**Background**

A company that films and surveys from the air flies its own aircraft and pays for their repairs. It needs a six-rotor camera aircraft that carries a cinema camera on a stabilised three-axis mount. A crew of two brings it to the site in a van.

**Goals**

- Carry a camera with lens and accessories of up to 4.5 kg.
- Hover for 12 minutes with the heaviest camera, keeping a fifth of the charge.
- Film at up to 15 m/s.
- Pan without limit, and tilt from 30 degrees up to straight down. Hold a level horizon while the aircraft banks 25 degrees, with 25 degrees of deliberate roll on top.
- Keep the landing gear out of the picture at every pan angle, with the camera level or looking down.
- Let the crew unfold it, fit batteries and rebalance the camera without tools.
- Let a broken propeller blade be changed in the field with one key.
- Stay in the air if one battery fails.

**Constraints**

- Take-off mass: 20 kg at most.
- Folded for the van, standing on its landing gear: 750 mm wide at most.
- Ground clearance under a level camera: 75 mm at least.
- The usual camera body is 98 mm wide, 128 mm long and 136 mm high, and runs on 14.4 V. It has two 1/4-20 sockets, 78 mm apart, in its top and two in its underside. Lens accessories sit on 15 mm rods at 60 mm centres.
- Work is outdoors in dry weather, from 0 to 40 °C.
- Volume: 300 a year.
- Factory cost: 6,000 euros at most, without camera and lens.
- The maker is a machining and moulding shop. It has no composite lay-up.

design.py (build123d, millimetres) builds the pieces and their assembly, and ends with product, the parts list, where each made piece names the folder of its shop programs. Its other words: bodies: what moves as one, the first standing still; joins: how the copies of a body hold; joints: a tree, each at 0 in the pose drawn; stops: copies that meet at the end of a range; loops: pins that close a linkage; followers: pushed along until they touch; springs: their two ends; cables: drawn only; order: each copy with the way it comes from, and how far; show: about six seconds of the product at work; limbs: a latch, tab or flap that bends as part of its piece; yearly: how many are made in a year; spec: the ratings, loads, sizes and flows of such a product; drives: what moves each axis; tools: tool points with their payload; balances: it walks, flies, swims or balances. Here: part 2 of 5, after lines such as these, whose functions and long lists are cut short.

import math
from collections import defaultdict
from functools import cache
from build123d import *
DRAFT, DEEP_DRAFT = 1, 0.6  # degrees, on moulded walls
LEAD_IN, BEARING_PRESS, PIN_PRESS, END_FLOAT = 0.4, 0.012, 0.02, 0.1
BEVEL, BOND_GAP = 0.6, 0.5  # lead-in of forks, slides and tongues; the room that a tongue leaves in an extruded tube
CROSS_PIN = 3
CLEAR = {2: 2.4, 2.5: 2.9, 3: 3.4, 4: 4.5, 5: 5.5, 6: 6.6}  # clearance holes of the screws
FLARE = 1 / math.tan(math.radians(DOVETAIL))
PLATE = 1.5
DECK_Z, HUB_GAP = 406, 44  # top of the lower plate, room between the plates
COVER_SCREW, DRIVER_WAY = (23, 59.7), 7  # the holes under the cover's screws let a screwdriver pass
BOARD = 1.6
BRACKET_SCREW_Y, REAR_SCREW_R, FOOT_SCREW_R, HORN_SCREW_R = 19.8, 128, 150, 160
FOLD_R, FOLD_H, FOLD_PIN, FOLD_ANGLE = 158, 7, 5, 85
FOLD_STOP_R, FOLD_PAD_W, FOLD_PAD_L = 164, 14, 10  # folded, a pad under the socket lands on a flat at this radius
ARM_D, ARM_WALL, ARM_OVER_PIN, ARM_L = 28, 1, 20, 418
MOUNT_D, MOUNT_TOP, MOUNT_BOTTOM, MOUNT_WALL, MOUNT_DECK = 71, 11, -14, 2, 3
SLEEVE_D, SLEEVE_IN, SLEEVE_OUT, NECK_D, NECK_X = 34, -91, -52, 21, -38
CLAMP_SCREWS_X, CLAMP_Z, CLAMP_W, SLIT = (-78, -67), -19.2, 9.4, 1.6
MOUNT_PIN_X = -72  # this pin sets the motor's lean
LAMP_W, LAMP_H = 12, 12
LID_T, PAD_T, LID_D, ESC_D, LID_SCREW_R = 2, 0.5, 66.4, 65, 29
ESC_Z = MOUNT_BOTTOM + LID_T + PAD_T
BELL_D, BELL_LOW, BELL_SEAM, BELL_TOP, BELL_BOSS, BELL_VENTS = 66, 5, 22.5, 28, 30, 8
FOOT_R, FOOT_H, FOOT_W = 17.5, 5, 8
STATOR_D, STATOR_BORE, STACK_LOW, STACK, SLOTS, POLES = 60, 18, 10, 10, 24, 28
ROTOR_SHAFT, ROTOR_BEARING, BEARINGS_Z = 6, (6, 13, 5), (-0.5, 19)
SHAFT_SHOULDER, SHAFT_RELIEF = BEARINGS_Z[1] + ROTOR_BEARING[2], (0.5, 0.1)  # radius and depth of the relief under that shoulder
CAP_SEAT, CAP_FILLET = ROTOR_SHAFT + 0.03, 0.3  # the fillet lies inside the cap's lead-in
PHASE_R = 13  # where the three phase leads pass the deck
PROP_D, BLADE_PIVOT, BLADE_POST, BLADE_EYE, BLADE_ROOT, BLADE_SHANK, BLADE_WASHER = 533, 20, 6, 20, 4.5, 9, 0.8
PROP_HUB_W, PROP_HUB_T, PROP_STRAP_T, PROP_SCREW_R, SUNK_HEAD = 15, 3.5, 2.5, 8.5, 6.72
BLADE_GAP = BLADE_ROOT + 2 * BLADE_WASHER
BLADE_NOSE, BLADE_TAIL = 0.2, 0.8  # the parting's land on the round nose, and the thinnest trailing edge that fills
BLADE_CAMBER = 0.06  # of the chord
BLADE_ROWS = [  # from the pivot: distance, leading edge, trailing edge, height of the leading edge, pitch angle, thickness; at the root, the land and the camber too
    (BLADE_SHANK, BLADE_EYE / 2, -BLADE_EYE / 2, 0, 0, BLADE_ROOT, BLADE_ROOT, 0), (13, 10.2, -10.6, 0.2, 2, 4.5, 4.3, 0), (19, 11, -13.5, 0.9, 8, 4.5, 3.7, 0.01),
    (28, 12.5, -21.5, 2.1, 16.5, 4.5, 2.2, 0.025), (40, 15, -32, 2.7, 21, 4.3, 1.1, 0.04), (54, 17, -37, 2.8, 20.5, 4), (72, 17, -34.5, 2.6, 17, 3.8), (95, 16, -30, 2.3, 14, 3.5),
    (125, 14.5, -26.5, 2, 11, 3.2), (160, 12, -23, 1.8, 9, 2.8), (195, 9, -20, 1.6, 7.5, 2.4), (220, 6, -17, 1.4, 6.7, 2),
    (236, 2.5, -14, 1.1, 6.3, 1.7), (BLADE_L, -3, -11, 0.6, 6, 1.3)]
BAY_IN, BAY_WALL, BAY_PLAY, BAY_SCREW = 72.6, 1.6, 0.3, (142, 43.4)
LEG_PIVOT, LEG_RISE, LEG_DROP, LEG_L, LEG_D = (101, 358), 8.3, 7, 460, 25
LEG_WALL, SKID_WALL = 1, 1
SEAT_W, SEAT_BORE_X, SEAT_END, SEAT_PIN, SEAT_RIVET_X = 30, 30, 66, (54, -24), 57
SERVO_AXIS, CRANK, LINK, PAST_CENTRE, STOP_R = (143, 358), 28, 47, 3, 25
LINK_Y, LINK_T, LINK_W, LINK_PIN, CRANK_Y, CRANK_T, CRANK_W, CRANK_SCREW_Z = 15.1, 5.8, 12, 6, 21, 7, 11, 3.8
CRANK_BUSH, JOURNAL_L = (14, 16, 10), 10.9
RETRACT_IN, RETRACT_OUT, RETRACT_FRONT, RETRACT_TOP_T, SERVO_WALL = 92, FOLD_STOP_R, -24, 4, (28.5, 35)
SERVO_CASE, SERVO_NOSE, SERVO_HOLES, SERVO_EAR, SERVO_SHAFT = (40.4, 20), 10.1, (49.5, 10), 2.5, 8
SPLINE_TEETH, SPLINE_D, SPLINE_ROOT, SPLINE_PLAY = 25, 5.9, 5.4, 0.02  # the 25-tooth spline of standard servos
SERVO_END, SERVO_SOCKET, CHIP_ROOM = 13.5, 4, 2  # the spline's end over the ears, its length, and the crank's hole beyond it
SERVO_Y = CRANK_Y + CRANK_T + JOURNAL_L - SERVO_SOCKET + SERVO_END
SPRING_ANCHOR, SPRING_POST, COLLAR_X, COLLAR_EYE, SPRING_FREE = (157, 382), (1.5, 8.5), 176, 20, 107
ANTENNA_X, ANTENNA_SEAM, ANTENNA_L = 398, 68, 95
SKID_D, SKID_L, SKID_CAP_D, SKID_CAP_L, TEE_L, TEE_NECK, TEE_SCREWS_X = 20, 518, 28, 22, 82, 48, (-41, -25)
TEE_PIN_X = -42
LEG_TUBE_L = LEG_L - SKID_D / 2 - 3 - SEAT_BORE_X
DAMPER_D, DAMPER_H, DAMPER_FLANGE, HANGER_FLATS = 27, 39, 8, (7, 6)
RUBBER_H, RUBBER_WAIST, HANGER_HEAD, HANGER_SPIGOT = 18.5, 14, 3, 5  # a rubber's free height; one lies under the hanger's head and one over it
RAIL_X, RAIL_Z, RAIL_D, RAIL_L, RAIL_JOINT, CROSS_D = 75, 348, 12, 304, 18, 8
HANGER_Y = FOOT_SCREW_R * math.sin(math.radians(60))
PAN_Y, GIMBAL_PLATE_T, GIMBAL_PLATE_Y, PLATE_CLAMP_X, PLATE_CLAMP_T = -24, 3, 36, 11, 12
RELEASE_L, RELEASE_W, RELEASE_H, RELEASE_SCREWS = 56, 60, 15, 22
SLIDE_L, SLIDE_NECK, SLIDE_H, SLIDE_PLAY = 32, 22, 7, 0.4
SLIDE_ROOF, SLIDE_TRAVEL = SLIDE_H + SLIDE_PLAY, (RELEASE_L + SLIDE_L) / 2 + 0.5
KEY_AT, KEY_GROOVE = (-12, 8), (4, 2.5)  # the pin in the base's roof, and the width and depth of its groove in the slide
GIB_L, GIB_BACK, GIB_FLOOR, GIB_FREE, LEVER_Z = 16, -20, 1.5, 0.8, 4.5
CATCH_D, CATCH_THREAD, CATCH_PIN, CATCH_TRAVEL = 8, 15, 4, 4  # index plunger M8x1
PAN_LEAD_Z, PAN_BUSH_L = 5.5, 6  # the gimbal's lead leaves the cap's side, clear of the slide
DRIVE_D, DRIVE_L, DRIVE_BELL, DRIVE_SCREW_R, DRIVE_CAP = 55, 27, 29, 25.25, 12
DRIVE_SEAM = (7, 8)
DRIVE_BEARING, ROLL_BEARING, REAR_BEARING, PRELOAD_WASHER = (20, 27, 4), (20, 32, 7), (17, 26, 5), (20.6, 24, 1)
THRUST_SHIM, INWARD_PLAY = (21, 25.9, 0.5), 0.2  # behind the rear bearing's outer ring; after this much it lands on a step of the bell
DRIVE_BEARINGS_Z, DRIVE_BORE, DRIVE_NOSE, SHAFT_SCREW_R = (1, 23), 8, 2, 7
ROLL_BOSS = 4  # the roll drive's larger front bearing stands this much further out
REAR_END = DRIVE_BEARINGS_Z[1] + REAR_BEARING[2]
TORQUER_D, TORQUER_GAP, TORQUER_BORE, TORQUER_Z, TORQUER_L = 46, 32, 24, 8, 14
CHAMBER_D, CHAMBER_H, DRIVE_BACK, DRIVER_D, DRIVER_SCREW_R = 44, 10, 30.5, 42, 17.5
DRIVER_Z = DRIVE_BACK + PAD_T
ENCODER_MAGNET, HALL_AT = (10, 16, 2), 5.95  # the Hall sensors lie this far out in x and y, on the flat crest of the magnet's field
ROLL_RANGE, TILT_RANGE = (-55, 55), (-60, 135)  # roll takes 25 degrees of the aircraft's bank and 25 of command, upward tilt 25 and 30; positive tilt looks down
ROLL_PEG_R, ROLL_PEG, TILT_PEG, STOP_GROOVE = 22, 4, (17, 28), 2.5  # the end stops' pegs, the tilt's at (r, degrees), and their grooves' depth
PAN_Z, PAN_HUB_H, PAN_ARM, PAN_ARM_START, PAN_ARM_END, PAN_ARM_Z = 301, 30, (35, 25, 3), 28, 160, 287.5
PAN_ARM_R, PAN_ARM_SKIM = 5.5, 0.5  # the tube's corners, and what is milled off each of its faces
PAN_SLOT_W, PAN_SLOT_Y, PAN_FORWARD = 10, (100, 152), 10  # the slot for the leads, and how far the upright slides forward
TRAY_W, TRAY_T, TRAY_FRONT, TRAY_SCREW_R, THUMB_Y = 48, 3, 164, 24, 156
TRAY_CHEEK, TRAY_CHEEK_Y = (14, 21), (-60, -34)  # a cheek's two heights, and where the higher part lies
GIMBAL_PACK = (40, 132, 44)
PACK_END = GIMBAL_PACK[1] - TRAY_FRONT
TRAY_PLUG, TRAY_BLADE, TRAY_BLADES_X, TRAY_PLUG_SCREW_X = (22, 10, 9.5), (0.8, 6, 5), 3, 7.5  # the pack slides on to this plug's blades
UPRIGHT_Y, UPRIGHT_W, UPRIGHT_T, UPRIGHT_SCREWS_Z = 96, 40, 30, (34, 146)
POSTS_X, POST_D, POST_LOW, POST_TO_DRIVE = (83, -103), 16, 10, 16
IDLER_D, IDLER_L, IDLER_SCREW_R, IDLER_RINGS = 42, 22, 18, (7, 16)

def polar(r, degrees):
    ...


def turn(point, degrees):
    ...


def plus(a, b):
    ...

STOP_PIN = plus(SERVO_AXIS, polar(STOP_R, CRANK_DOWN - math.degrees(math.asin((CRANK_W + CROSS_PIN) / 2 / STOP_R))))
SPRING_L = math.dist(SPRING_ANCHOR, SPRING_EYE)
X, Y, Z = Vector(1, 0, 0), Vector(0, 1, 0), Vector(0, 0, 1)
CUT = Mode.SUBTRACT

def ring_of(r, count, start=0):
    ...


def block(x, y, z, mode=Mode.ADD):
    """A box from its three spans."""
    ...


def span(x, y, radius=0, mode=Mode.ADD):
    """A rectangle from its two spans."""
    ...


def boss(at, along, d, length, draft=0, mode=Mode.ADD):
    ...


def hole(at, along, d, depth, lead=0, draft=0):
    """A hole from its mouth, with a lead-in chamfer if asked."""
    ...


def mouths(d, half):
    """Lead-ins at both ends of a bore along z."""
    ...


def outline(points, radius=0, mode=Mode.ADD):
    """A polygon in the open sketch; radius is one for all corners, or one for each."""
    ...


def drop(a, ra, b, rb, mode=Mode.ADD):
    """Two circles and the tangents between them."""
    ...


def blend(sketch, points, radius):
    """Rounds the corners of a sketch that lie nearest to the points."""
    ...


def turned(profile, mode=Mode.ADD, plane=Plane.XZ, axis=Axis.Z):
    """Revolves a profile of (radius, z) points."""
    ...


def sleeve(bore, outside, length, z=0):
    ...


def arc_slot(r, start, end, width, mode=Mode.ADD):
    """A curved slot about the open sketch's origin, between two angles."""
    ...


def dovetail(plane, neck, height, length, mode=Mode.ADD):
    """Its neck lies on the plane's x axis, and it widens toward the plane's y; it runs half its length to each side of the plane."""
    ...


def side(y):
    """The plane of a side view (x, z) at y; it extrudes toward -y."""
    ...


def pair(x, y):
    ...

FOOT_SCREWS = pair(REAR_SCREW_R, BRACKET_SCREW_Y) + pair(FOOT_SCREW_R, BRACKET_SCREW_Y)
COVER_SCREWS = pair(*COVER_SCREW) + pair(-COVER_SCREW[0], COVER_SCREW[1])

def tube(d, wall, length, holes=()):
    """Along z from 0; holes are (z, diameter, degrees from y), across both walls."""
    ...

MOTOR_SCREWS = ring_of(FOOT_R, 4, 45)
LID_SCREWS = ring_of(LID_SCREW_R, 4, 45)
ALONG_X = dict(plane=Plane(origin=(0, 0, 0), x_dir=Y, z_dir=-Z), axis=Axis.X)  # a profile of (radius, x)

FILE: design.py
def mount_bore(moulded):
    """The tube's seat and the cable's way. It is moulded with draft, and drilled straight."""
    r, mouth, flare = ARM_D / 2, SLEEVE_IN - 1, SLEEVE_IN + 9
    seat = [(r - 0.1, flare + 1), (r - 0.5, SLEEVE_OUT)] if moulded else [(r, flare), (r, SLEEVE_OUT)]
    return [(0, mouth), (r + 1, mouth), *seat, (r - 2, SLEEVE_OUT), (7.5, NECK_X - 2), (7.3, -30), (0, -30)]


def lamp_notch(play):
    with BuildSketch(Plane.YZ.offset(MOUNT_D / 2 - 6), mode=Mode.PRIVATE) as notch:
        w, top = LAMP_W / 2 - play, MOUNT_BOTTOM + LAMP_H
        outline([(-w - 0.2, MOUNT_BOTTOM), (w + 0.2, MOUNT_BOTTOM), (w, top), (-w, top)])
    return notch.sketch


def mount_wall():
    """(radius, z) of the cup's outside and inside, from its rim up."""
    r, slope, deck = MOUNT_D / 2, math.tan(math.radians(DEEP_DRAFT)), MOUNT_TOP - MOUNT_DECK
    outside = [(r + MOUNT_BOTTOM * slope, MOUNT_BOTTOM), (r, 0), (r - (MOUNT_TOP - 1) * slope, MOUNT_TOP - 1), (r - 1.1, MOUNT_TOP)]
    inside = [(r - MOUNT_WALL, MOUNT_BOTTOM), (r - MOUNT_WALL - (deck - MOUNT_BOTTOM) * slope, deck)]
    return outside, inside


def make_motor_mount(moulded=False):
    outside, inside = mount_wall()
    deck, seat = MOUNT_TOP - MOUNT_DECK, ESC_Z + BOARD
    with BuildPart() as mount:
        turned([(0, MOUNT_BOTTOM), *outside, (0, MOUNT_TOP)])
        turned([(0, SLEEVE_IN), (SLEEVE_D / 2, SLEEVE_IN), (SLEEVE_D / 2, SLEEVE_OUT), (NECK_D / 2, NECK_X), (NECK_D / 2, -30), (0, -30)], **ALONG_X)
        with BuildSketch(Plane.XY.offset(-14)):  # the clamp's lugs
            span((CLAMP_SCREWS_X[0] - 5.5, CLAMP_SCREWS_X[1] + 5.5), (-CLAMP_W / 2 - 0.05, CLAMP_W / 2 + 0.05), 1.5)
        extrude(amount=CLAMP_Z - 3.4 + 14, taper=DEEP_DRAFT)
        for s in (1, -1):  # the sleeve ends in a point on each side
            with BuildSketch(side(SLEEVE_D)):
                outline([(SLEEVE_IN, s * 1), (SLEEVE_IN + 6, s * SLEEVE_D / 2), (SLEEVE_IN + 6, s * 25), (SLEEVE_IN, s * 25)])
            extrude(amount=2 * SLEEVE_D, mode=CUT)
        turned([(0, MOUNT_BOTTOM), *inside, (0, deck)], CUT)
        for x, y in LID_SCREWS:
            with BuildSketch(Plane.XY.offset(deck)):
                drop((x, y), 2.3, (x * 1.16, y * 1.16), 1.2)
            extrude(amount=seat - deck, taper=DEEP_DRAFT)
            hole((x, y, seat), Z, 1.8, 7)
        turned(mount_bore(moulded), CUT, **ALONG_X)
        with BuildSketch(Plane.XY.offset(-24)):
            span((SLEEVE_IN, SLEEVE_OUT - 4), (-SLIT / 2 - 0.1, SLIT / 2 + 0.1))
        extrude(amount=12, taper=DEEP_DRAFT, mode=CUT)
        extrude(lamp_notch(0), amount=8, mode=CUT)
        with BuildSketch(Plane.XY.offset(deck)):
            Circle(STATOR_BORE / 2 + 0.1)
            with Locations(*MOTOR_SCREWS):
                Circle(CLEAR[3] / 2)
            with Locations((-PHASE_R - 2, 0)):
                SlotOverall(11, 5, rotation=90)
        extrude(amount=MOUNT_DECK, mode=CUT)
        if not moulded:
            for x in CLAMP_SCREWS_X:
                hole((x, -CLAMP_W, CLAMP_Z), Y, CLEAR[2.5], 2 * CLAMP_W)
            hole((MOUNT_PIN_X, -SLEEVE_D / 2, 0), Y, CROSS_PIN, SLEEVE_D)
    return mount.part


def make_lamp_lens():
    (outer, _), (inner, _) = mount_wall()[0][0], mount_wall()[1][0]
    with BuildPart() as lens:
        turned([(inner, MOUNT_BOTTOM), (outer + 0.1, MOUNT_BOTTOM), (outer - 0.05, MOUNT_BOTTOM + LAMP_H), (inner + 0.15, MOUNT_BOTTOM + LAMP_H)])
        extrude(lamp_notch(0.05), amount=8, mode=Mode.INTERSECT)
    return lens.part


def lid_disc(d, thickness, holes):
    with BuildPart() as disc:
        with BuildSketch():
            Circle(d / 2)
            with Locations(*LID_SCREWS):
                Circle(holes / 2, mode=CUT)
        extrude(amount=thickness)
    return disc.part


def make_speed_controller():
    return lid_disc(ESC_D, BOARD, 2.4)


def make_thermal_pad():
    return lid_disc(LID_D, PAD_T, 3)


def make_mount_lid():
    return lid_disc(LID_D, LID_T, 2.5)  # spreads the controller's heat


def make_motor_base(turned_only=False):
    bore, r, low, top = (ROTOR_BEARING[1] - BEARING_PRESS) / 2, STATOR_BORE / 2, -MOUNT_DECK, BEARINGS_Z[1] + ROTOR_BEARING[2]
    rim, step = FOOT_R + FOOT_W / 2 + 0.5, BEARINGS_Z[0] + ROTOR_BEARING[2]
    with BuildPart() as base:
        turned([(bore + 0.3, low), (r - 0.3, low), (r, low + 0.3), (r, 0), (rim, 0), (rim, FOOT_H), (r + 1.5, FOOT_H), (r + 1.5, STACK_LOW),
                (r - 0.02, STACK_LOW), (r - 0.02, top - 0.3), (r - 0.32, top), (bore + 0.3, top), (bore, top - 0.3), (bore, BEARINGS_Z[1]),
                (bore - 0.7, BEARINGS_Z[1]), (bore - 0.7, step), (bore, step), (bore, low + 0.3)])
        if not turned_only:
            with BuildSketch() as feet:
                for angle in (45, 135):
                    SlotCenterToCenter(2 * FOOT_R, FOOT_W, rotation=angle)
                Circle(r + 2.5)
                fillet([v for v in feet.vertices() if abs(math.hypot(v.X, v.Y) - r - 2.5) < 0.01 and min(abs(v.X), abs(v.Y)) > 1], 3.5)
            extrude(amount=top, both=True, mode=Mode.INTERSECT)
            for x, y in MOTOR_SCREWS:
                hole((x, y, 0), Z, 3, FOOT_H)
    return base.part


def make_rotor_stator():
    with BuildPart() as stator:
        with BuildSketch(Plane.XY.offset(STACK_LOW)):
            Circle(STATOR_D / 2)
            Circle(STATOR_BORE / 2, mode=CUT)
            with PolarLocations(STATOR_D / 2, SLOTS, 180 / SLOTS):
                Rectangle(4, 1.6, mode=CUT)
        extrude(amount=STACK)
        with BuildSketch(Plane.XY.offset(STACK_LOW - 3)):  # coils
            with PolarLocations(22.5, SLOTS):
                Rectangle(10, 4)
        extrude(amount=STACK + 6)
    return stator.part


def make_magnet_ring():
    yoke = BELL_D / 2 - 1.1
    with BuildPart() as ring:
        add(sleeve(2 * yoke, BELL_D, BELL_SEAM - BELL_LOW, BELL_LOW))
        with BuildSketch(Plane.XY.offset(STACK_LOW - 0.5)):
            with PolarLocations(STATOR_D / 2 + 1.3, POLES):
                Rectangle(1.8, 5.4)
        extrude(amount=STACK + 1)
    return ring.part


BELL_WEB = BELL_TOP - 2.5


def make_bell_cap(turned_only=False):
    r, spigot, shaft = BELL_D / 2, BELL_D / 2 - 1.12, ROTOR_SHAFT / 2
    with BuildPart() as cap:
        turned([(shaft, BELL_WEB + 0.3), (shaft + 0.3, BELL_WEB), (r - 2.5, BELL_WEB), (r - 2.5, BELL_SEAM - 1.8), (spigot - 0.3, BELL_SEAM - 1.8),
                (spigot, BELL_SEAM - 1.5), (spigot, BELL_SEAM), (r, BELL_SEAM), (r, BELL_TOP - 1.5), (r - 1.5, BELL_TOP), (13, BELL_TOP),
                (13, BELL_BOSS), (shaft, BELL_BOSS)])
        if not turned_only:
            with BuildSketch(Plane.XY.offset(BELL_WEB)):  # the cooling air leaves here
                for k in range(BELL_VENTS):
                    outline([turn(p, 360 * k / BELL_VENTS) for p in (*pair(17, 3.6), *pair(28, 7.8)[::-1])], 2.6)
            extrude(amount=BELL_TOP - BELL_WEB, mode=CUT)
            for x, y in pair(0, PROP_SCREW_R):
                hole((x, y, BELL_BOSS), -Z, 3, BELL_BOSS - BELL_WEB)
    return cap.part


ROTOR_TOP = BELL_BOSS + PROP_HUB_T + BLADE_GAP - 0.3


def make_rotor_shaft(stock=0):
    """The bell's cap is pressed on against the collar. The shaft runs on through the propeller's hub, and a screw in its end clamps both on the collar.
    Forward flight bends it to and fro at every turn, so it is hardened, and its corners are round. With stock, it is the blank for grinding."""
    r, seat, low, (radius, depth) = ROTOR_SHAFT / 2, CAP_SEAT / 2 + stock, BEARINGS_Z[0] - END_FLOAT, SHAFT_RELIEF
    journal = r + stock
    with BuildPart() as shaft:
        with BuildSketch(Plane.XZ) as section:
            outline([(0, low), (r - 0.3, low), (journal, low + 0.3 + stock), (journal, SHAFT_SHOULDER), (r + 1, SHAFT_SHOULDER), (r + 1, SHAFT_SHOULDER + 0.4),
                     (r + 2.5, SHAFT_SHOULDER + 0.4), (r + 2.5, BELL_WEB), (seat, BELL_WEB), (seat, BELL_BOSS - 0.1), (journal, BELL_BOSS),
                     (journal, ROTOR_TOP - 0.3 - stock), (r - 0.3, ROTOR_TOP), (0, ROTOR_TOP)])
            if not stock:
                blend(section, [(seat, BELL_WEB)], CAP_FILLET)
                span((r, r - depth + radius), (SHAFT_SHOULDER - radius, SHAFT_SHOULDER))
                with Locations((r - depth + radius, SHAFT_SHOULDER - radius)):
                    Circle(radius, mode=CUT)
        revolve(axis=Axis.Z)
        hole((0, 0, low), Z, 3, 9)
        hole((0, 0, ROTOR_TOP), -Z, 3, 9)
    return shaft.part


def make_prop_hub():
    with BuildPart() as hub:
        with BuildSketch() as plan:
            SlotCenterToCenter(2 * BLADE_PIVOT, PROP_HUB_W)
            Circle(13)
            blend(plan, [(x, y) for x in (10, -10) for y in (8, -8)], 5)
        extrude(amount=PROP_HUB_T)
        for x in (-BLADE_PIVOT, BLADE_PIVOT):
            boss((x, 0, PROP_HUB_T), Z, BLADE_POST, BLADE_GAP)
            hole((x, 0, PROP_HUB_T + BLADE_GAP), -Z, 3, PROP_HUB_T + BLADE_GAP)
        boss((0, 0, PROP_HUB_T), Z, 9, BLADE_GAP)
        hole((0, 0, 0), Z, ROTOR_SHAFT + 0.05, PROP_HUB_T + BLADE_GAP, LEAD_IN)
        for x, y in pair(0, PROP_SCREW_R):
            hole((x, y, 0), Z, CLEAR[3], PROP_HUB_T)
    return hub.part


def make_prop_strap():
    with BuildPart() as strap:
        with BuildSketch():
            SlotCenterToCenter(2 * BLADE_PIVOT, PROP_HUB_W)
            with GridLocations(BLADE_PIVOT, 1, 3, 1):
                Circle(CLEAR[3] / 2, mode=CUT)
        extrude(amount=PROP_STRAP_T)
        boss((0, 0, PROP_STRAP_T), -Z, SUNK_HEAD, (SUNK_HEAD - CLEAR[3]) / 2, 45, CUT)
    return strap.part


def blade_section(x, lead, trail, height, pitch, thickness, land=None, camber=BLADE_CAMBER):
    """An under-cambered aerofoil with a round nose, thickest a third of its chord behind it; toward the root it fills out to a flat bar."""
    chord, slope = lead - trail, math.tan(math.radians(pitch))
    nose, tail = (land, land) if land else (BLADE_NOSE, BLADE_TAIL * math.hypot(1, slope + 4 * camber))
    stations = (0, 0.1, 0.22, 0.38, 0.55, 0.72, 0.87, 1)  # close together at the nose

    def point(u, s):
        t = 0.03 * u + 0.97 * u * u
        edge = nose + (tail - nose) * t
        middle = height + chord * (4 * camber * t * (1 - t) - t * slope)
        return Vector(x, lead - chord * t, middle + s * (edge + (thickness - edge) * 1.5 * math.sqrt(3) * u * (1 - u * u)) / 2)

    upper, under = (Edge.make_spline([point(u, s) for u in stations], parameters=list(stations)) for s in (1, -1))
    return Wire([upper, Edge.make_line(upper @ 1, under @ 1), under, Edge.make_line(under @ 0, upper @ 0)])


@cache
def blade_body():
    return Solid.make_loft([blade_section(*row) for row in BLADE_ROWS])


@cache
def make_blade_ccw():
    with BuildPart() as blade:
        with BuildSketch():  # the shank is as wide as the eye, and runs into the aerofoil without a notch
            Circle(BLADE_EYE / 2)
            span((0, BLADE_SHANK), (-BLADE_EYE / 2, BLADE_EYE / 2))
            Circle(BLADE_POST / 2 + 0.1, mode=CUT)
        extrude(amount=BLADE_ROOT / 2, both=True)
        add(blade_body())
    return blade.part


def make_blade_cw():
    with BuildPart() as blade:
        add(mirror(make_blade_ccw(), Plane.XZ, mode=Mode.PRIVATE))
    return blade.part


# ---------------------------------------------------------------- legs

SERVO_MIDDLE = SERVO_NOSE - SERVO_CASE[0] / 2
SERVO_SCREWS = [(SERVO_MIDDLE + s * SERVO_HOLES[0] / 2, t * SERVO_HOLES[1] / 2) for s in (1, -1) for t in (1, -1)]


@cache
def make_retract_frame_right():
    """In the hub's coordinates, under the bracket whose screws it shares."""
    top, (px, pz), (near, far), gap = DECK_Z - PLATE, LEG_PIVOT, SERVO_WALL, SEAT_W / 2 + 0.1
    under = top - RETRACT_TOP_T
    with BuildPart() as frame:
        with BuildSketch(side(near)):  # the top plate, and the lugs of the leg's pivot
            outline([(RETRACT_IN, pz - 9), (px + 10.5, pz - 9), (px + 10.5, under), (RETRACT_OUT, under), (RETRACT_OUT, top), (RETRACT_IN, top)], (6, 6, 6.5, 0, 0, 0))
        extrude(amount=near - RETRACT_FRONT)
        block((RETRACT_IN, px + 10.5), (-gap, gap), (pz - 9, under - 7), CUT)
        with BuildSketch(side(far)):  # the servo's wall
            outline([(RETRACT_IN, pz - 15), (STOP_PIN[0], pz - 19), (RETRACT_OUT, pz - 15), (RETRACT_OUT, top), (RETRACT_IN, top)], (8, 40, 3, 0, 0))
        extrude(amount=far - near)
        with BuildSketch(side(SPRING_POST[1])):
            x, z = SPRING_ANCHOR
            outline([(x - 4, z - 4), (RETRACT_OUT, z - 4), (RETRACT_OUT, top), (x - 12, top), (x - 12, under), (x - 4, under)], (3, 3, 0, 0, 0, 6.5))
        extrude(amount=SPRING_POST[1] - SPRING_POST[0])
        with BuildSketch(side(SERVO_Y)):  # a pad for the crank's bush, with a post for each of the servo's ears
            with Locations(middle := plus(SERVO_AXIS, (SERVO_MIDDLE, 0))):
                RectangleRounded(SERVO_HOLES[0] + 8, CRANK_BUSH[1] + 6, 2)
        extrude(amount=SERVO_Y - far)
        with BuildSketch(side(SERVO_Y)):
            with Locations(middle):
                Rectangle(SERVO_HOLES[0] - 8, CRANK_BUSH[1] + 6)
        extrude(amount=SERVO_Y - near - CRANK_BUSH[2], mode=CUT)
        hole((SERVO_AXIS[0], near + CRANK_BUSH[2], SERVO_AXIS[1]), -Y, CRANK_BUSH[1], CRANK_BUSH[2], LEAD_IN)
        with BuildSketch(side(far)):
            span((px + 19, RETRACT_OUT - 10), (pz + 17, under - 4), 5)
        extrude(amount=far - near, mode=CUT)
        with BuildSketch(Plane.XY.offset(under)):
            span((px + 18, SPRING_ANCHOR[0] - 13), (-12, 12), 6.5)
            with Locations(*FOOT_SCREWS):
                Circle(CLEAR[3] / 2)
        extrude(amount=RETRACT_TOP_T, mode=CUT)
        hole((*turn(pair(*BAY_SCREW)[1], 30), top), -Z, 7, 3)  # clears a bay's screw
        hole((px, RETRACT_FRONT, pz), Y, FOLD_PIN - PIN_PRESS, far - RETRACT_FRONT, LEAD_IN)
        hole((STOP_PIN[0], far, STOP_PIN[1]), -Y, CROSS_PIN - PIN_PRESS, far - near)
        hole((SPRING_ANCHOR[0], SPRING_POST[0], SPRING_ANCHOR[1]), Y, 3, SPRING_POST[1] - SPRING_POST[0])
        for x, z in SERVO_SCREWS:
            hole((SERVO_AXIS[0] + x, SERVO_Y, SERVO_AXIS[1] + z), -Y, 4, 9)
    return frame.part


def make_retract_frame_left():
    with BuildPart() as frame:
        add(mirror(make_retract_frame_right(), Plane.YZ, mode=Mode.PRIVATE))
    return frame.part


def make_servo_case():
    """The ears' upper face on z = 0, the output toward +z."""
    with BuildPart() as case:
        with BuildSketch(Plane.XY.offset(-29.2)):
            with Locations((SERVO_MIDDLE, 0)):
                RectangleRounded(*SERVO_CASE, 1.5)
        extrude(amount=36.7)
        with BuildSketch():
            with Locations((SERVO_MIDDLE, 0)):
                RectangleRounded(54.5, SERVO_CASE[1], 1.6)
            with Locations(*SERVO_SCREWS):
                Circle(2.2, mode=CUT)
        extrude(amount=-SERVO_EAR)
        boss((0, 0, 7.5), Z, 13, 1.6)
        hole((0, 0, 9.1), -Z, SERVO_SHAFT + 0.1, 6)
    return case.part


def spline_teeth(play):
    """The corners of the servo's spline"""
    return [polar(((SPLINE_ROOT if k % 2 else SPLINE_D) + play) / 2, 180 * k / SPLINE_TEETH) for k in range(2 * SPLINE_TEETH)]


def make_servo_output():
    shoulder = SERVO_END - SERVO_SOCKET
    with BuildPart() as output:
        boss((0, 0, 3.1), Z, SERVO_SHAFT, shoulder - 3.1)
        with BuildSketch(Plane.XY.offset(shoulder)):
            outline(spline_teeth(0))
        extrude(amount=SERVO_SOCKET)
        hole((0, 0, SERVO_END), -Z, 3, 6.5)
    return output.part


def make_leg_crank():
    """Its journal runs in the frame's bush and takes the landing load; the servo's spline gives only torque, and the screw clamps the journal on the shaft's shoulder."""
    with BuildPart() as crank:
        with BuildSketch() as plan:
            SlotCenterPoint((CRANK / 2, 0), (CRANK, 0), CRANK_W)
            Circle(CRANK_BUSH[1] / 2)
            blend(plan, pair(5.8, CRANK_W / 2), 5)
        extrude(amount=CRANK_T)
        boss((0, 0, 0), -Z, CRANK_BUSH[0] - 0.04, JOURNAL_L)
        hole((0, 0, -JOURNAL_L), Z, SPLINE_ROOT, SERVO_SOCKET + CHIP_ROOM)
        with BuildSketch(Plane.XY.offset(-JOURNAL_L)):
            outline(spline_teeth(SPLINE_PLAY))
        extrude(amount=SERVO_SOCKET + BOND_GAP, mode=CUT)
        hole((0, 0, CRANK_T), -Z, CLEAR[3], CRANK_T + JOURNAL_L)
        hole((0, 0, CRANK_T), -Z, 6, CRANK_T - CRANK_SCREW_Z)
        hole((CRANK, 0, 0), Z, 5, CRANK_T)
    return crank.part


def make_leg_link():
    with BuildPart() as link:
        with BuildSketch():
            SlotCenterPoint((LINK / 2, 0), (LINK, 0), LINK_W)
            with Locations((0, 0), (LINK, 0)):
                Circle((LINK_PIN + 0.05) / 2, mode=CUT)
        extrude(amount=LINK_T)
    return link.part


def make_leg_seat():
    """About the leg's pivot, x along the leg."""
    half, (x, z) = SEAT_W / 2, SEAT_PIN
    top, low = half - LEG_DROP, -half - LEG_DROP
    with BuildPart() as seat:
        with BuildSketch(side(half)):
            outline([(-7, top), (-7, -5), (24, low), (x - 17, low), (x - 5, z - 6.5), (x + 6, z - 6.5), (SEAT_END, low), (SEAT_END, top)], (6, 6, 8, 8, 5, 5, 0, 0))
        extrude(amount=SEAT_W)
        hole((SEAT_END, 0, -LEG_DROP), -X, LEG_D + 0.1, SEAT_END - SEAT_BORE_X, LEAD_IN)
        with BuildSketch(Plane.XY.offset(low)):  # the antenna's lead enters here
            span((7, SEAT_BORE_X - 3), (-10, 10), 4.5)
        extrude(amount=SEAT_W, mode=CUT)
        hole((SEAT_BORE_X, 0, -LEG_DROP), -X, 16, 6)
        hole((0, -half, 0), Y, FOLD_PIN + 0.05, SEAT_W, LEAD_IN)
        hole((SEAT_RIVET_X, -half, -LEG_DROP), Y, CROSS_PIN - PIN_PRESS, SEAT_W)
        for s in (1, -1):
            hole((x, s * half, z), -s * Y, 5, 10)
    return seat.part


def make_leg_tube():
    with BuildPart() as leg:
        add(tube(LEG_D, LEG_WALL, LEG_TUBE_L, [(SEAT_RIVET_X - SEAT_BORE_X, CROSS_PIN + 0.1, 0), (LEG_L + TEE_PIN_X - SEAT_BORE_X, CROSS_PIN, 0)]))
        hole((LEG_D / 2, 0, ANTENNA_X - SEAT_BORE_X), -X, 6, 3)  # to the antenna
    return leg.part


def split_ring(bore, outside, ear, slit):
    """A clamp seen along its tube, with two ears that reach to y = ear."""
    with BuildSketch(mode=Mode.PRIVATE) as ring:
        Circle(outside / 2)
        span((-slit / 2 - 3, slit / 2 + 3), (0, ear))
        blend(ring, [(s * (slit / 2 + 3), outside / 2) for s in (1, -1)], 1.6)
        Circle(bore / 2, mode=CUT)
        span((-slit / 2, slit / 2), (0, ear), mode=CUT)
    return ring.sketch


def make_spring_collar():
    with BuildPart() as collar:
        extrude(split_ring(LEG_D, LEG_D + 7, COLLAR_EYE + 3.5, 2.4), amount=3.5, both=True)
        mouths(LEG_D, 3.5)
        hole((-5, COLLAR_EYE, 0), X, CLEAR[3], 10)
    return collar.part


def make_leg_spring():
    """Along z from the middle of its eye on the frame: a long shank, the close-wound coil and a short shank to the other eye."""
    wire, coil = 0.8, (SPRING_L - 58, SPRING_L - 8)
    with BuildPart() as spring:
        add(sleeve(7 - 2 * wire, 7, coil[1] - coil[0], coil[0]))
        for z, pin in ((0, 4), (SPRING_L, 3)):
            with Locations(Plane((0, 0, z), z_dir=Y)):
                Torus((pin + wire) / 2, wire / 2)
        boss((0, 0, 2.4), Z, wire - 0.1, coil[0] - 2)
        boss((0, 0, coil[1] - 0.4), Z, wire - 0.1, 6.5)
        boss((0, 0, coil[0] - 15), Z, 3.5, 7)  # the shank's ferrule
        for z in (coil[0] + 0.4, coil[1] - 0.4):
            block((-3, 3), (-0.4, 0.4), (z - 0.35, z + 0.35))
    return spring.part


def make_antenna_holder():
    """About the leg's tube, which runs along z; the stub hangs toward -y."""
    with BuildPart() as holder:
        extrude(split_ring(LEG_D, LEG_D + 6, 23, 1.6), amount=10, both=True)
        with BuildSketch(side(-13.5)):
            RectangleRounded(12, 19, 3)
        extrude(amount=ANTENNA_SEAM - 13.5)
        with BuildSketch(side(-11)):
            RectangleRounded(8.4, 15.4, 1.5)
        extrude(amount=ANTENNA_SEAM, mode=CUT)
        hole((-5, 19, 0), X, CLEAR[3], 10)
    return holder.part


def make_leg_antenna():
    with BuildPart() as antenna:
        with BuildSketch(side(-ANTENNA_SEAM)):
            RectangleRounded(12, 19, 3)
        extrude(amount=ANTENNA_L - ANTENNA_SEAM)
        chamfer(antenna.edges().group_by(Axis.Y)[0], 1)
        with BuildSketch(side(-ANTENNA_SEAM)):
            RectangleRounded(8.2, 15.2, 1.5)
        extrude(amount=-8)
        block((-0.5, 0.5), (-ANTENNA_SEAM, -28), (-6, 6))
    return antenna.part


TEE_FLOOR = -SKID_D / 2 - 3


def skid_seat(way, mode):
    """Half of the seat that the skid is glued into; it widens toward its mouth."""
    boss((0, 0, 0), way, SKID_D + 0.1, TEE_L / 2, -DEEP_DRAFT, mode)


def leg_seat_bore(moulded):
    """The leg's seat is moulded with draft, and drilled straight."""
    r, mouth = LEG_D / 2, -TEE_NECK + LEAD_IN
    seat = [(r - 0.1, mouth + 0.1), (r - 0.5, TEE_FLOOR)] if moulded else [(r, mouth), (r, TEE_FLOOR)]
    return [(0, -TEE_NECK), (r + LEAD_IN, -TEE_NECK), *seat, (r - 1.5, TEE_FLOOR), (r - 3.2, -6), (0, -6)]

def make_skid_tee(moulded=False):
    """The skid runs along y, the leg comes from -x."""
    with BuildPart() as ears:
        with BuildSketch(Plane.XY.offset(9)):
            span((-TEE_NECK - 1, -7), (-3.9, 3.9))
        extrude(amount=14, taper=DEEP_DRAFT)
        with BuildSketch(side(5)):
            outline([(-TEE_NECK, 13), (-TEE_NECK, 22.5), (-20, 22.5), (-13, 13)], (0, 2, 4, 0))
        extrude(amount=10, mode=Mode.INTERSECT)
    with BuildPart() as tee:
        boss((0, -TEE_L / 2, 0), Y, SKID_D + 6, TEE_L)
        chamfer(tee.edges().filter_by(GeomType.CIRCLE), 1)
        boss((-TEE_NECK, 0, 0), X, LEG_D + 6, TEE_NECK - 15)
        boss((-15, 0, 0), X, LEG_D + 6, 13, 15)
        with BuildSketch():  # gussets
            outline([(-TEE_NECK + 8, -12), (-8, -TEE_L / 2 + 6), (-8, TEE_L / 2 - 6), (-TEE_NECK + 8, 12)])
        extrude(amount=1.4, both=True)
        add(ears.part)
        for way in (Y, -Y):
            skid_seat(way, CUT)
        turned(leg_seat_bore(moulded), CUT, **ALONG_X)
        with BuildSketch(Plane.XY.offset(23)):
            span((-TEE_NECK - 1, -16), (-SLIT / 2 - 0.1, SLIT / 2 + 0.1))
        extrude(amount=-13, taper=DEEP_DRAFT, mode=CUT)
        if not moulded:
            for x in TEE_SCREWS_X:
                hole((x, -5, 18.8), Y, CLEAR[3], 10)
            hole((TEE_PIN_X, -LEG_D, 0), Y, CROSS_PIN, 2 * LEG_D)
    return tee.part


def make_skid():
    return tube(SKID_D, SKID_WALL, SKID_L)


def make_skid_cap():
    r = SKID_CAP_D / 2
    with BuildPart() as cap:
        turned([(0, 3), (r - 2, 3), (r, 1), (r, -11), (r - 1.5, -13), (r - 1.5, 3 - SKID_CAP_L), (SKID_D / 2 + 0.6, 3 - SKID_CAP_L),
                (SKID_D / 2 - 0.25, 4 - SKID_CAP_L), (SKID_D / 2 - 0.25, 0), (0, 0)])
    return cap.part


# ---------------------------------------------------------------- dampers and rails

DAMPER_FLOOR = 3 - DAMPER_H


def make_damper_cup(turned_only=False):
    """Hangs from z = 0, by the two outer screws of a hinge bracket. The folded arm stops on a flat of its flange."""
    flat, half, tip = FOLD_STOP_R - FOOT_SCREW_R, FOLD_PAD_W / 2 + 0.5, BRACKET_SCREW_Y + 8
    with BuildPart() as cup:
        with BuildSketch():
            outline([(flat, -half), (flat, half), (0, tip), (-flat, half), (-flat, -half), (0, -tip)], (1, 1, 4.5) * 2)
            if turned_only:
                Circle(BRACKET_SCREW_Y + 5)
        extrude(amount=-DAMPER_FLANGE)
        boss((0, 0, 0), -Z, DAMPER_D, DAMPER_H)
        hole((0, 0, 0), -Z, DAMPER_D - 3, -DAMPER_FLOOR, LEAD_IN)
        hole((0, 0, 0), -Z, 12, DAMPER_H)
        for x, y in pair(0, BRACKET_SCREW_Y):
            hole((x, y, 0), -Z, CLEAR[3], DAMPER_FLANGE)
    return cup.part


def make_damper_rubber():
    """Its wide foot is centred by the cup, its head by the hanger."""
    r, waist = DAMPER_D / 2 - 1.5, RUBBER_WAIST / 2
    with BuildPart() as rubber:
        turned([(4, 0), (r, 0), (r, 3), (waist, 6.5), (waist, RUBBER_H - 4.5), (9.5, RUBBER_H - 2), (9.5, RUBBER_H), (4, RUBBER_H)])
    return rubber.part


# The hanger's head lies halfway up the cup. Screwed to the plate, the cup squeezes each rubber by 2 mm, 25 N, so that the head is sprung both ways.
RUBBER_ROOM = (-DAMPER_FLOOR - HANGER_HEAD) / 2
HANGER_L = DECK_Z - PLATE + DAMPER_FLOOR + RUBBER_ROOM - RAIL_Z - RAIL_JOINT / 2


def make_damper_hanger(turned_only=False):
    head, top = HANGER_L + HANGER_HEAD, HANGER_L + HANGER_HEAD + HANGER_SPIGOT
    with BuildPart() as hanger:
        turned([(0, 0), (3.6, 0), (4, 0.4), (4, HANGER_L), (10, HANGER_L), (10, head), (4, head), (4, top - 1), (3, top), (0, top)])
        hole((0, 0, 0), Z, 4, 14)
        if not turned_only:
            for s in (1, -1):  # for a spanner
                block((-4, 4), (s * HANGER_FLATS[0] / 2, s * 4), (0, HANGER_FLATS[1]), CUT)
    return hanger.part


def make_rail_joint():
    """The rail runs along z, the cross tube leaves toward +x, and the screw passes along y."""
    half = RAIL_JOINT / 2
    with BuildPart() as joint:
        with BuildSketch(Plane.XY.offset(-7)):
            outline([(-half, -half), (half, -half), (18, -6), (18, 6), (half, half), (-half, half)], (5, 5, 1, 1, 5, 5))
        extrude(amount=14)
        hole((0, 0, 7), -Z, RAIL_D + 0.1, 14, LEAD_IN)
        hole((18, 0, 0), -X, CROSS_D + 0.1, 9, LEAD_IN)
        hole((0, -half, 0), Y, CLEAR[4], RAIL_JOINT)
    return joint.part


def make_plate_clamp():
    """The rail runs along z. The gimbal plate lies on its +y face, and the plate's screw draws the slit shut."""
    half, end = RAIL_JOINT / 2, PLATE_CLAMP_X + 5
    with BuildPart() as clamp:
        with BuildSketch(Plane.XY.offset(-PLATE_CLAMP_T / 2)):
            outline([(-half, -half), (end, -half), (end, half), (-half, half)], (8.5, 1, 1, 8.5))
            Circle(RAIL_D / 2, mode=CUT)
            span((0, end), (-1.6, 1.6), mode=CUT)
        extrude(amount=PLATE_CLAMP_T)
        mouths(RAIL_D, PLATE_CLAMP_T / 2)
        hole((PLATE_CLAMP_X, half, 0), -Y, CLEAR[4], half)
        hole((PLATE_CLAMP_X, -half, 0), Y, 4, half)
    return clamp.part


def make_payload_rail():
    return tube(RAIL_D, 1.5, RAIL_L, [(RAIL_L / 2 + y, CLEAR[4], 0) for y in (HANGER_Y, -HANGER_Y)])


CROSS_L = 2 * (RAIL_X - 9)


def make_cross_tube():
    return tube(CROSS_D, 1, CROSS_L)


def tube_plug(d, bore, head, bevel=1.5):
    r, stem = d / 2, bore / 2 - 0.03
    with BuildPart() as plug:
        turned([(0, -7), (stem - 0.5, -7), (stem, -6.5), (stem, 0), (r, 0), (r, head - bevel), (r - bevel, head), (0, head)])
    return plug.part


def make_rail_plug():
    return tube_plug(RAIL_D + 3, RAIL_D - 3, 5)


def make_post_plug():
    return tube_plug(POST_D + 2, POST_D - 3, 6, 3)


PLATE_SCREWS = pair(RAIL_X - PLATE_CLAMP_X, GIMBAL_PLATE_Y) + pair(PLATE_CLAMP_X - RAIL_X, GIMBAL_PLATE_Y)
RELEASE_HOLES = [(x, y) for x in (RELEASE_SCREWS, -RELEASE_SCREWS) for y in (RELEASE_SCREWS, -RELEASE_SCREWS)]


def make_gimbal_plate():
    with BuildPart() as plate:
        with BuildSketch():
            RectangleRounded(2 * RAIL_X + RAIL_JOINT, 2 * GIMBAL_PLATE_Y + 14, 7)
            with Locations(*PLATE_SCREWS):
                Circle(CLEAR[4] / 2, mode=CUT)
            with Locations(*[(x, y - PAN_Y) for x, y in COVER_SCREWS if y < 0]):
                Circle(DRIVER_WAY / 2, mode=CUT)
            with GridLocations(104, 1, 2, 1):
                RectangleRounded(32, 46, 8, mode=CUT)
            with Locations(*RELEASE_HOLES):
                Circle(CLEAR[3] / 2, mode=CUT)
            Circle(CATCH_D / 2 + 0.25, mode=CUT)
        extrude(amount=GIMBAL_PLATE_T)
    return plate.part


# ---------------------------------------------------------------- gimbal drives

DRIVE_SCREWS = ring_of(DRIVE_SCREW_R, 4, 45)
SHAFT_SCREWS = ring_of(SHAFT_SCREW_R, 4, 45)
DRIVER_SCREWS = ring_of(DRIVER_SCREW_R, 2, 90)
WINDING_LEAD, WINDING_HOLE = (-19, 0), 3.5
DRIVE_FLOOR = 4.8  # inside of a housing's front wall


def bearing_nose(outside, bearing=DRIVE_BEARING, ahead=0):
    """A housing's front, from the inner end of its bearing seat out to its rim: (radius, z)."""
    seat, lip = (bearing[1] - BEARING_PRESS) / 2, DRIVE_BEARINGS_Z[0] - ahead
    collar = [(seat + 3, -ahead), (seat + 3, 0)] if ahead else []
    return [(seat + 0.3, DRIVE_FLOOR), (seat, DRIVE_FLOOR - 0.3), (seat, lip), (seat - 0.9, lip), (seat - 0.9, -ahead), *collar, (outside / 2 - 1, 0), (outside / 2, 1)]


def ring_groove(r, start, end):
    return [(r, start), (r - 0.6, start), (r - 0.6, end), (r, end)]


def stop_groove(r, peg, start, end):
    """In a housing's front."""
    play = math.degrees(0.15 / r)
    with BuildSketch(mode=Mode.PRIVATE) as groove:
        arc_slot(r, start + play, end - play, peg + 0.4)
    extrude(groove.sketch, amount=STOP_GROOVE, dir=Z, mode=CUT)


def make_drive_housing(bearing=DRIVE_BEARING, ahead=0):
    r, bore = DRIVE_D / 2, TORQUER_D / 2 + 0.025
    with BuildPart() as housing:
        turned([*bearing_nose(DRIVE_D, bearing, ahead), *ring_groove(r, *DRIVE_SEAM), (r, DRIVE_L - 0.3), (r - 0.3, DRIVE_L), (bore + 0.3, DRIVE_L),
                (bore, DRIVE_L - 0.3), (bore, TORQUER_Z), (bore - 1.2, TORQUER_Z), (bore - 1.2, DRIVE_FLOOR)])
        for x, y in DRIVE_SCREWS:
            hole((x, y, DRIVE_L), -Z, 2.5, 9)
    return housing.part


def make_roll_housing(turned_only=False):
    """The whole cradle overhangs this drive, so its front bearing is a size up."""
    with BuildPart() as housing:
        add(make_drive_housing(ROLL_BEARING, ROLL_BOSS))
        if not turned_only:
            stop_groove(ROLL_PEG_R, ROLL_PEG, *ROLL_RANGE)
    return housing.part


def make_drive_bell():
    """The rear bearing slides in its seat, and a wave washer against the lip preloads the pair through a shim. The step behind the shim is the shaft's inward stop."""
    r, pilot, seat, start = DRIVE_D / 2, TORQUER_D / 2, REAR_BEARING[1] / 2 + 0.01, DRIVE_BEARINGS_Z[1]
    shim, spigot, pocket, bore = REAR_END + THRUST_SHIM[2], CHAMBER_D / 2 - 0.05, PRELOAD_WASHER[1] / 2 + 0.15, PRELOAD_WASHER[0] / 2 - 0.1
    step, lip = shim + INWARD_PLAY, shim + PRELOAD_WASHER[2]
    with BuildPart() as bell:
        turned([(seat + 0.3, start), (15.5, start), (15.5, DRIVE_L - 1), (pilot - 0.3, DRIVE_L - 1), (pilot, DRIVE_L - 0.7), (pilot, DRIVE_L), (r, DRIVE_L),
                (r, DRIVE_BELL), (spigot, DRIVE_BELL), (spigot, DRIVE_BACK - 0.3), (spigot - 0.3, DRIVE_BACK), (bore, DRIVE_BACK), (bore, lip),
                (pocket, lip), (pocket, step), (seat, step), (seat, start + 0.3)])
        for (x, y), d in [*((p, 2.7) for p in DRIVE_SCREWS), *((p, 2) for p in DRIVER_SCREWS), (WINDING_LEAD, WINDING_HOLE)]:
            hole((x, y, DRIVE_BACK), -Z, d, DRIVE_BACK - DRIVE_L + 1)
    return bell.part


def make_driver_pad():
    """Insulates the driver board from the bell, and reaches past the board's rim and the edge of the bell's bore."""
    with BuildPart() as pad:
        with BuildSketch():
            Circle(DRIVER_D / 2 + 0.4)
            Circle(ENCODER_MAGNET[1] / 2 + 1.5, mode=CUT)
            with Locations(*DRIVER_SCREWS):
                Circle(CLEAR[2] / 2, mode=CUT)
            with Locations(WINDING_LEAD):
                Circle(WINDING_HOLE / 2 + 0.05, mode=CUT)
        extrude(amount=PAD_T)
    return pad.part


def shaft_nose(bearing=DRIVE_BEARING, ahead=0):
    """The end of a shaft that a link is screwed to, as far as the bearing's shoulder: (radius, z)."""
    r, end, shoulder = bearing[0] / 2, -DRIVE_NOSE - ahead, DRIVE_BEARINGS_Z[0] - ahead + bearing[2]
    return [(DRIVE_BORE / 2, end), (r - 0.3, end), (r, end + 0.3), (r, shoulder), (r + 1, shoulder)]


def make_drive_shaft(bearing=DRIVE_BEARING, ahead=0):
    r, seat, low, rear, journal = bearing[0] / 2, TORQUER_BORE / 2 - 0.02, TORQUER_Z - 0.5, DRIVE_BEARINGS_Z[1], REAR_BEARING[0] / 2
    spigot, end = ENCODER_MAGNET[0] / 2 - 0.02, REAR_END + ENCODER_MAGNET[2]
    with BuildPart() as shaft:
        turned([*shaft_nose(bearing, ahead), (r + 1, low - 1), (seat + 1, low - 1), (seat + 1, low), (seat, low), (seat, rear - 1.3), (seat - 0.3, rear - 1),
                (journal + 1.4, rear - 1), (journal + 1.4, rear), (journal, rear), (journal, REAR_END - 0.3), (journal - 0.3, REAR_END), (spigot, REAR_END),
                (spigot, end), (DRIVE_BORE / 2, end)])
        for x, y in SHAFT_SCREWS:
            hole((x, y, -DRIVE_NOSE - ahead), Z, 3, 9)
    return shaft.part


def make_roll_shaft():
    return make_drive_shaft(ROLL_BEARING, ROLL_BOSS)


def make_preload_washer():
    """Three waves, at their working height."""
    (bore, outside, high), strip = PRELOAD_WASHER, 0.4
    wave = lambda d: Edge.make_spline([(*polar(d / 2, a), (high - strip) / 2 * (1 + polar(1, 3 * a)[0])) for a in range(0, 360, 10)], periodic=True)
    with BuildPart() as washer:
        extrude(Face.make_surface_from_curves(wave(bore), wave(outside)), amount=strip, dir=Z)
    return washer.part


def make_torquer_stator():
    with BuildPart() as stator:
        add(sleeve(TORQUER_GAP, TORQUER_D, TORQUER_L, TORQUER_Z))
        add(sleeve(TORQUER_GAP + 1, TORQUER_D - 3.5, TORQUER_L + 6, TORQUER_Z - 3))
    return stator.part


def make_torquer_rotor():
    return sleeve(TORQUER_BORE, TORQUER_GAP - 1, TORQUER_L + 1, TORQUER_Z - 0.5)


def make_encoder_magnet():
    return sleeve(*ENCODER_MAGNET, REAR_END)


def make_driver_board():
    with BuildPart() as board:
        with BuildSketch():
            Circle(DRIVER_D / 2)
            Circle(DRIVE_BORE / 2, mode=CUT)
            with Locations(*DRIVER_SCREWS):
                Circle(1.1, mode=CUT)
            with Locations((WINDING_LEAD[0] - 2, 0)):
                SlotOverall(8, 4, mode=CUT)
        extrude(amount=BOARD)
    return board.part


def make_slip_ring_brushes():
    with BuildPart() as brushes:
        boss((0, 0, DRIVER_Z + BOARD), Z, 11, 1)
        boss((0, 0, DRIVER_Z + BOARD), -Z, 5, 14)
    return brushes.part


def make_slip_ring_drum():
    with BuildPart() as drum:
        boss((0, 0, 12), Z, DRIVE_BORE - 0.05, 17)
        hole((0, 0, 29), -Z, 5.1, 12)
    return drum.part


def make_idler_barrel(turned_only=False):
    r, (peg_r, peg_at) = IDLER_D / 2, TILT_PEG
    with BuildPart() as barrel:
        turned([*bearing_nose(IDLER_D), *(p for z in IDLER_RINGS for p in ring_groove(r, z, z + 1.5)), (r, IDLER_L), (15, IDLER_L), (15, DRIVE_FLOOR)])
        for x, y in ring_of(IDLER_SCREW_R, 4, 45):
            hole((x, y, IDLER_L), -Z, 2.5, 9)
        if not turned_only:
            stop_groove(peg_r, CROSS_PIN, peg_at - TILT_RANGE[1], peg_at - TILT_RANGE[0])
    return barrel.part


def make_idler_shaft():
    with BuildPart() as shaft:
        turned([*shaft_nose(), (DRIVE_BEARING[0] / 2 + 1, 7), (DRIVE_BORE / 2, 7)])
        for x, y in SHAFT_SCREWS:
            hole((x, y, -DRIVE_NOSE), Z, 3, 9)
    return shaft.part


def drive_seat(plane, thickness=DRIVE_CAP):
    """Cuts the board's chamber and the four screw holes of a drive into a link; the plane looks into the link."""
    hole(plane.origin, plane.z_dir, CHAMBER_D, CHAMBER_H)
    for p in DRIVE_SCREWS:
        hole(plane.from_local_coords(p), plane.z_dir, 2.7, thickness)


def shaft_seat(plane, thickness, bored=True):
    """Cuts the pilot recess, the four screw holes and the cable's hole for a shaft's end; the plane looks into the link."""
    hole(plane.origin, plane.z_dir, DRIVE_BEARING[0] + 0.05, 1)
    for p in SHAFT_SCREWS:
        hole(plane.from_local_coords(p), plane.z_dir, CLEAR[3], thickness)
    if bored:
        hole(plane.origin, plane.z_dir, DRIVE_BORE, thickness)


# ---------------------------------------------------------------- gimbal links

GIB_NOSE = -SLIDE_NECK / 2 - GIB_FLOOR * FLARE


def make_release_base():
    """z = 0 is the top of the pan drive's cap, which the dovetail draws up against this face. The slot's play lies on the gib's side."""
    with BuildPart() as base:
        with BuildSketch():
            RectangleRounded(RELEASE_L, RELEASE_W, 5)
        extrude(amount=RELEASE_H)
        dovetail(Plane.YZ.shift_origin((0, -SLIDE_PLAY / 2, 0)), SLIDE_NECK + SLIDE_PLAY, SLIDE_ROOF, RELEASE_L, CUT)
        with BuildSketch(Plane.XY.offset(GIB_FLOOR)):  # the gib's pocket, which the gimbal plate shuts
            span((-GIB_L / 2 - 0.1, GIB_L / 2 + 0.1), (GIB_BACK - GIB_FREE, GIB_NOSE + SLIDE_PLAY), 2.1)
        extrude(amount=RELEASE_H, mode=CUT)
        hole((0, 0, RELEASE_H), -Z, CATCH_D, RELEASE_H - SLIDE_ROOF)
        hole((*KEY_AT, RELEASE_H), -Z, CROSS_PIN - PIN_PRESS, RELEASE_H - SLIDE_ROOF, LEAD_IN)
        hole((0, -RELEASE_W / 2, LEVER_Z), Y, 4, RELEASE_W / 2 + GIB_BACK)
        for x, y in RELEASE_HOLES:
            hole((x, y, RELEASE_H), -Z, 3, 9)
    return base.part


def make_release_gib():
    """Its notch is the dovetail's second flank. Its head fills the pocket, so that it cannot drop into the empty slot."""
    with BuildPart() as gib:
        with BuildSketch(Plane.XY.offset(GIB_FLOOR)):
            span((-GIB_L / 2, GIB_L / 2), (GIB_BACK, GIB_NOSE), 2.1)
        extrude(amount=RELEASE_H - GIB_FLOOR - 0.2)
        dovetail(Plane.YZ, SLIDE_NECK, SLIDE_ROOF, GIB_L, CUT)
    return gib.part


def make_pan_cap():
    top, (groove, deep) = DRIVE_CAP + SLIDE_H, KEY_GROOVE
    with BuildPart() as cap:
        with BuildSketch(Plane.XY.offset(DRIVE_CAP)):  # the slide; its round corners lead it in
            RectangleRounded(SLIDE_L, SLIDE_NECK + 2 * (SLIDE_H - BEVEL) * FLARE, 3.5)
        extrude(amount=SLIDE_H)
        dovetail(Plane.YZ.shift_origin((0, 0, DRIVE_CAP)), SLIDE_NECK, SLIDE_H, SLIDE_L, Mode.INTERSECT)
        with BuildSketch():
            RectangleRounded(DRIVE_D, DRIVE_D, 16)
        extrude(amount=DRIVE_CAP)
        with BuildSketch(Plane.XY.offset(top)):  # the key's groove, whose end stops the slide
            SlotCenterPoint((SLIDE_L / 2, KEY_AT[1]), (KEY_AT[0] + (groove - CROSS_PIN) / 2, KEY_AT[1]), groove)
        extrude(amount=-deep, mode=CUT)
        with BuildSketch(Plane.XY.offset(top)):  # the catch's hole is long across the slide, so that its pin takes none of the lever's force
            SlotCenterToCenter(3 * SLIDE_PLAY, CATCH_PIN + 0.2, rotation=90)
        extrude(amount=-CATCH_TRAVEL - 0.5, mode=CUT)
        drive_seat(Plane.XY)
        for x, y in DRIVE_SCREWS:
            hole((x, y, DRIVE_CAP), -Z, 5, 3)
        hole((DRIVE_D / 2, 0, PAN_LEAD_Z), -X, DRIVE_BORE, PAN_BUSH_L + 0.5)
    return cap.part


def make_catch_body():
    """Index plunger: its hexagon's underside on z = 0, the thread toward -z."""
    r = CATCH_D / 2
    with BuildPart() as body:
        turned([(0, -CATCH_THREAD), (r - 0.6, -CATCH_THREAD), (r, 0.6 - CATCH_THREAD), (r, 0), (0, 0)])
        with BuildSketch():
            RegularPolygon(5, 6, major_radius=False)
        extrude(amount=5)
        hole((0, 0, 5), -Z, CATCH_PIN + 0.06, CATCH_THREAD + 5)
    return body.part


def make_catch_pin():
    r, tip = CATCH_PIN / 2, -CATCH_THREAD - CATCH_TRAVEL
    with BuildPart() as pin:
        turned([(0, tip), (r - 0.3, tip), (r, tip + 0.3), (r, 5.3), (5.6, 5.3), (5.8, 10), (9, 15.5), (9, 18), (6, 21.5), (0, 22.3)])
    return pin.part


PAN_HUB_TOP, PAN_TONGUE = PAN_Z - DRIVE_NOSE + 1, 24
TRAY_SCREWS = [polar(TRAY_SCREW_R, a) for a in (45, 135, 225, 315)]
TRAY_PLUG_SCREWS = [(s * TRAY_PLUG_SCREW_X, PACK_END + TRAY_PLUG[1] / 2) for s in (1, -1)]
PAN_ARM_SCREWS = [(x, PAN_ARM_START + 14) for x in (10, -10)]
PAN_STOP = (0, UPRIGHT_Y - PAN_FORWARD - 2.75 - PAN_Y)  # the head of a screw under the arm ends the upright's way forward


def tongue(plane, bore, length):
    """Goes into an extruded tube whatever its tolerance: it bears on the wall at +y, which is screwed, and adhesive fills the rest."""
    with BuildPart(mode=Mode.PRIVATE) as part:
        with BuildSketch():
            with Locations((0, BOND_GAP / 2)):
                RectangleRounded(bore[0] - BOND_GAP, bore[1] - BOND_GAP, 2)
        extrude(amount=length)
        chamfer(part.edges().group_by(Axis.Z)[-1], BEVEL)
    add(plane.location * part.part)


def make_pan_hub():
    """About the pan axis, its top on z = 0; the pan arm slips over its tongue."""
    w, h, wall = PAN_ARM
    z, end = PAN_ARM_Z - PAN_HUB_TOP, PAN_ARM_START + PAN_TONGUE
    with BuildPart() as hub:
        with BuildSketch() as plan:
            Circle(DRIVE_D / 2)
            span((-w / 2, w / 2), (0, PAN_ARM_START))
            blend(plan, [(s * w / 2, 21) for s in (1, -1)], 6)
        extrude(amount=-PAN_HUB_H)
        tongue(Plane((0, PAN_ARM_START, z), x_dir=-X, z_dir=Y), (w - 2 * wall, h - 2 * wall), PAN_TONGUE)
        hole((0, 0, -PAN_HUB_H), Z, 41, PAN_HUB_H - 5)
        block((-5, 5), (0, end), (-PAN_HUB_H, z + 4), CUT)
        block((-TRAY_PLUG[0] / 2 - 0.3, TRAY_PLUG[0] / 2 + 0.3), (-DRIVE_D, 0), (-PAN_HUB_H, TRAY_PLUG[2] + 0.5 - PAN_HUB_H), CUT)  # for the battery's plug
        shaft_seat(Plane((0, 0, 0), x_dir=X, z_dir=-Z), 5)
        for x, y in TRAY_SCREWS:
            hole((x, y, -PAN_HUB_H), Z, 3, 9)
        for x, y in PAN_ARM_SCREWS:
            hole((x, y, z + h / 2 - wall), -Z, 3, 9)
    return hub.part


PAN_ARM_L = PAN_ARM_END - PAN_Y - PAN_ARM_START


def make_pan_arm():
    """Along y from the pan axis, about its own middle. Its four faces are milled, so that the upright slides on them without play."""
    w, h, wall = PAN_ARM
    with BuildPart() as arm:
        with BuildSketch(side(PAN_ARM_END - PAN_Y)):
            RectangleRounded(w + 2 * PAN_ARM_SKIM, h + 2 * PAN_ARM_SKIM, PAN_ARM_R)
            Rectangle(w, h, mode=Mode.INTERSECT)
            RectangleRounded(w - 2 * wall, h - 2 * wall, PAN_ARM_R - PAN_ARM_SKIM - wall, mode=CUT)
        extrude(amount=PAN_ARM_L)
        for x, y in PAN_ARM_SCREWS:
            hole((x, y, h / 2), -Z, CLEAR[3], wall)
        hole((*PAN_STOP, -h / 2), Z, 3, wall)
        with BuildSketch(Plane.XY.offset(-h / 2)):  # the leads travel in this slot with the upright
            with Locations((0, sum(PAN_SLOT_Y) / 2 - PAN_Y)):
                SlotOverall(PAN_SLOT_Y[1] - PAN_SLOT_Y[0], PAN_SLOT_W, rotation=90)
        extrude(amount=wall, mode=CUT)
    return arm.part


def make_pan_arm_plug():
    """Its lip keeps the upright on the arm while it is slid for balance."""
    w, h, wall = PAN_ARM
    with BuildPart() as plug:
        with BuildSketch():
            RectangleRounded(w + 2, h + 2, PAN_ARM_R)
        extrude(amount=2.5)
        with BuildSketch():
            RectangleRounded(w - 2 * wall - BOND_GAP, h - 2 * wall - BOND_GAP, 2)
            RectangleRounded(w - 2 * wall - 3.5, h - 2 * wall - 3.5, 1, mode=CUT)
        extrude(amount=-7)
    return plug.part


def make_battery_tray():
    """Under the pan hub, its floor on z = 0."""
    half, inner, (low, high), (crest, rear) = TRAY_W / 2, GIMBAL_PACK[0] / 2 + 0.1, TRAY_CHEEK, TRAY_CHEEK_Y
    with BuildPart() as tray:
        with BuildSketch() as plan:
            Circle(DRIVE_D / 2)
            span((-half, half), (-TRAY_FRONT, 0), 3)
            blend(plan, [(s * half, -13) for s in (1, -1)], 8)
        extrude(amount=-TRAY_T)
        for s in (1, -1):
            with BuildSketch(Plane.YZ.offset(s * inner)):
                outline([(3 - TRAY_FRONT, 0), (rear, 0), (rear, high), (crest, high), (crest - high + low, low), (3 - TRAY_FRONT, low)])
            extrude(amount=s * (half - inner))
            hole((s * half, -THUMB_Y, 5), -s * X, CLEAR[3], half - inner)
        with BuildSketch():
            span((-12, 12), (14 - TRAY_FRONT, -44), 8)
            with Locations(*TRAY_SCREWS, *TRAY_PLUG_SCREWS):
                Circle(CLEAR[3] / 2)
        extrude(amount=-TRAY_T, mode=CUT)
    return tray.part


def tray_blades(play, mode):
    thick, long, high = TRAY_BLADE
    for x in (TRAY_BLADES_X, -TRAY_BLADES_X):
        block((x - thick / 2 - play, x + thick / 2 + play), (PACK_END - long - 5 * play, PACK_END), [TRAY_PLUG[2] / 2 + s * (high / 2 + play) for s in (1, -1)], mode)


def make_tray_plug():
    w, length, h = TRAY_PLUG
    with BuildPart() as plug:
        block((-w / 2, w / 2), (PACK_END, PACK_END + length), (0, h))
        tray_blades(0, Mode.ADD)
        for x, y in TRAY_PLUG_SCREWS:
            hole((x, y, 0), Z, 3, 7)
    return plug.part
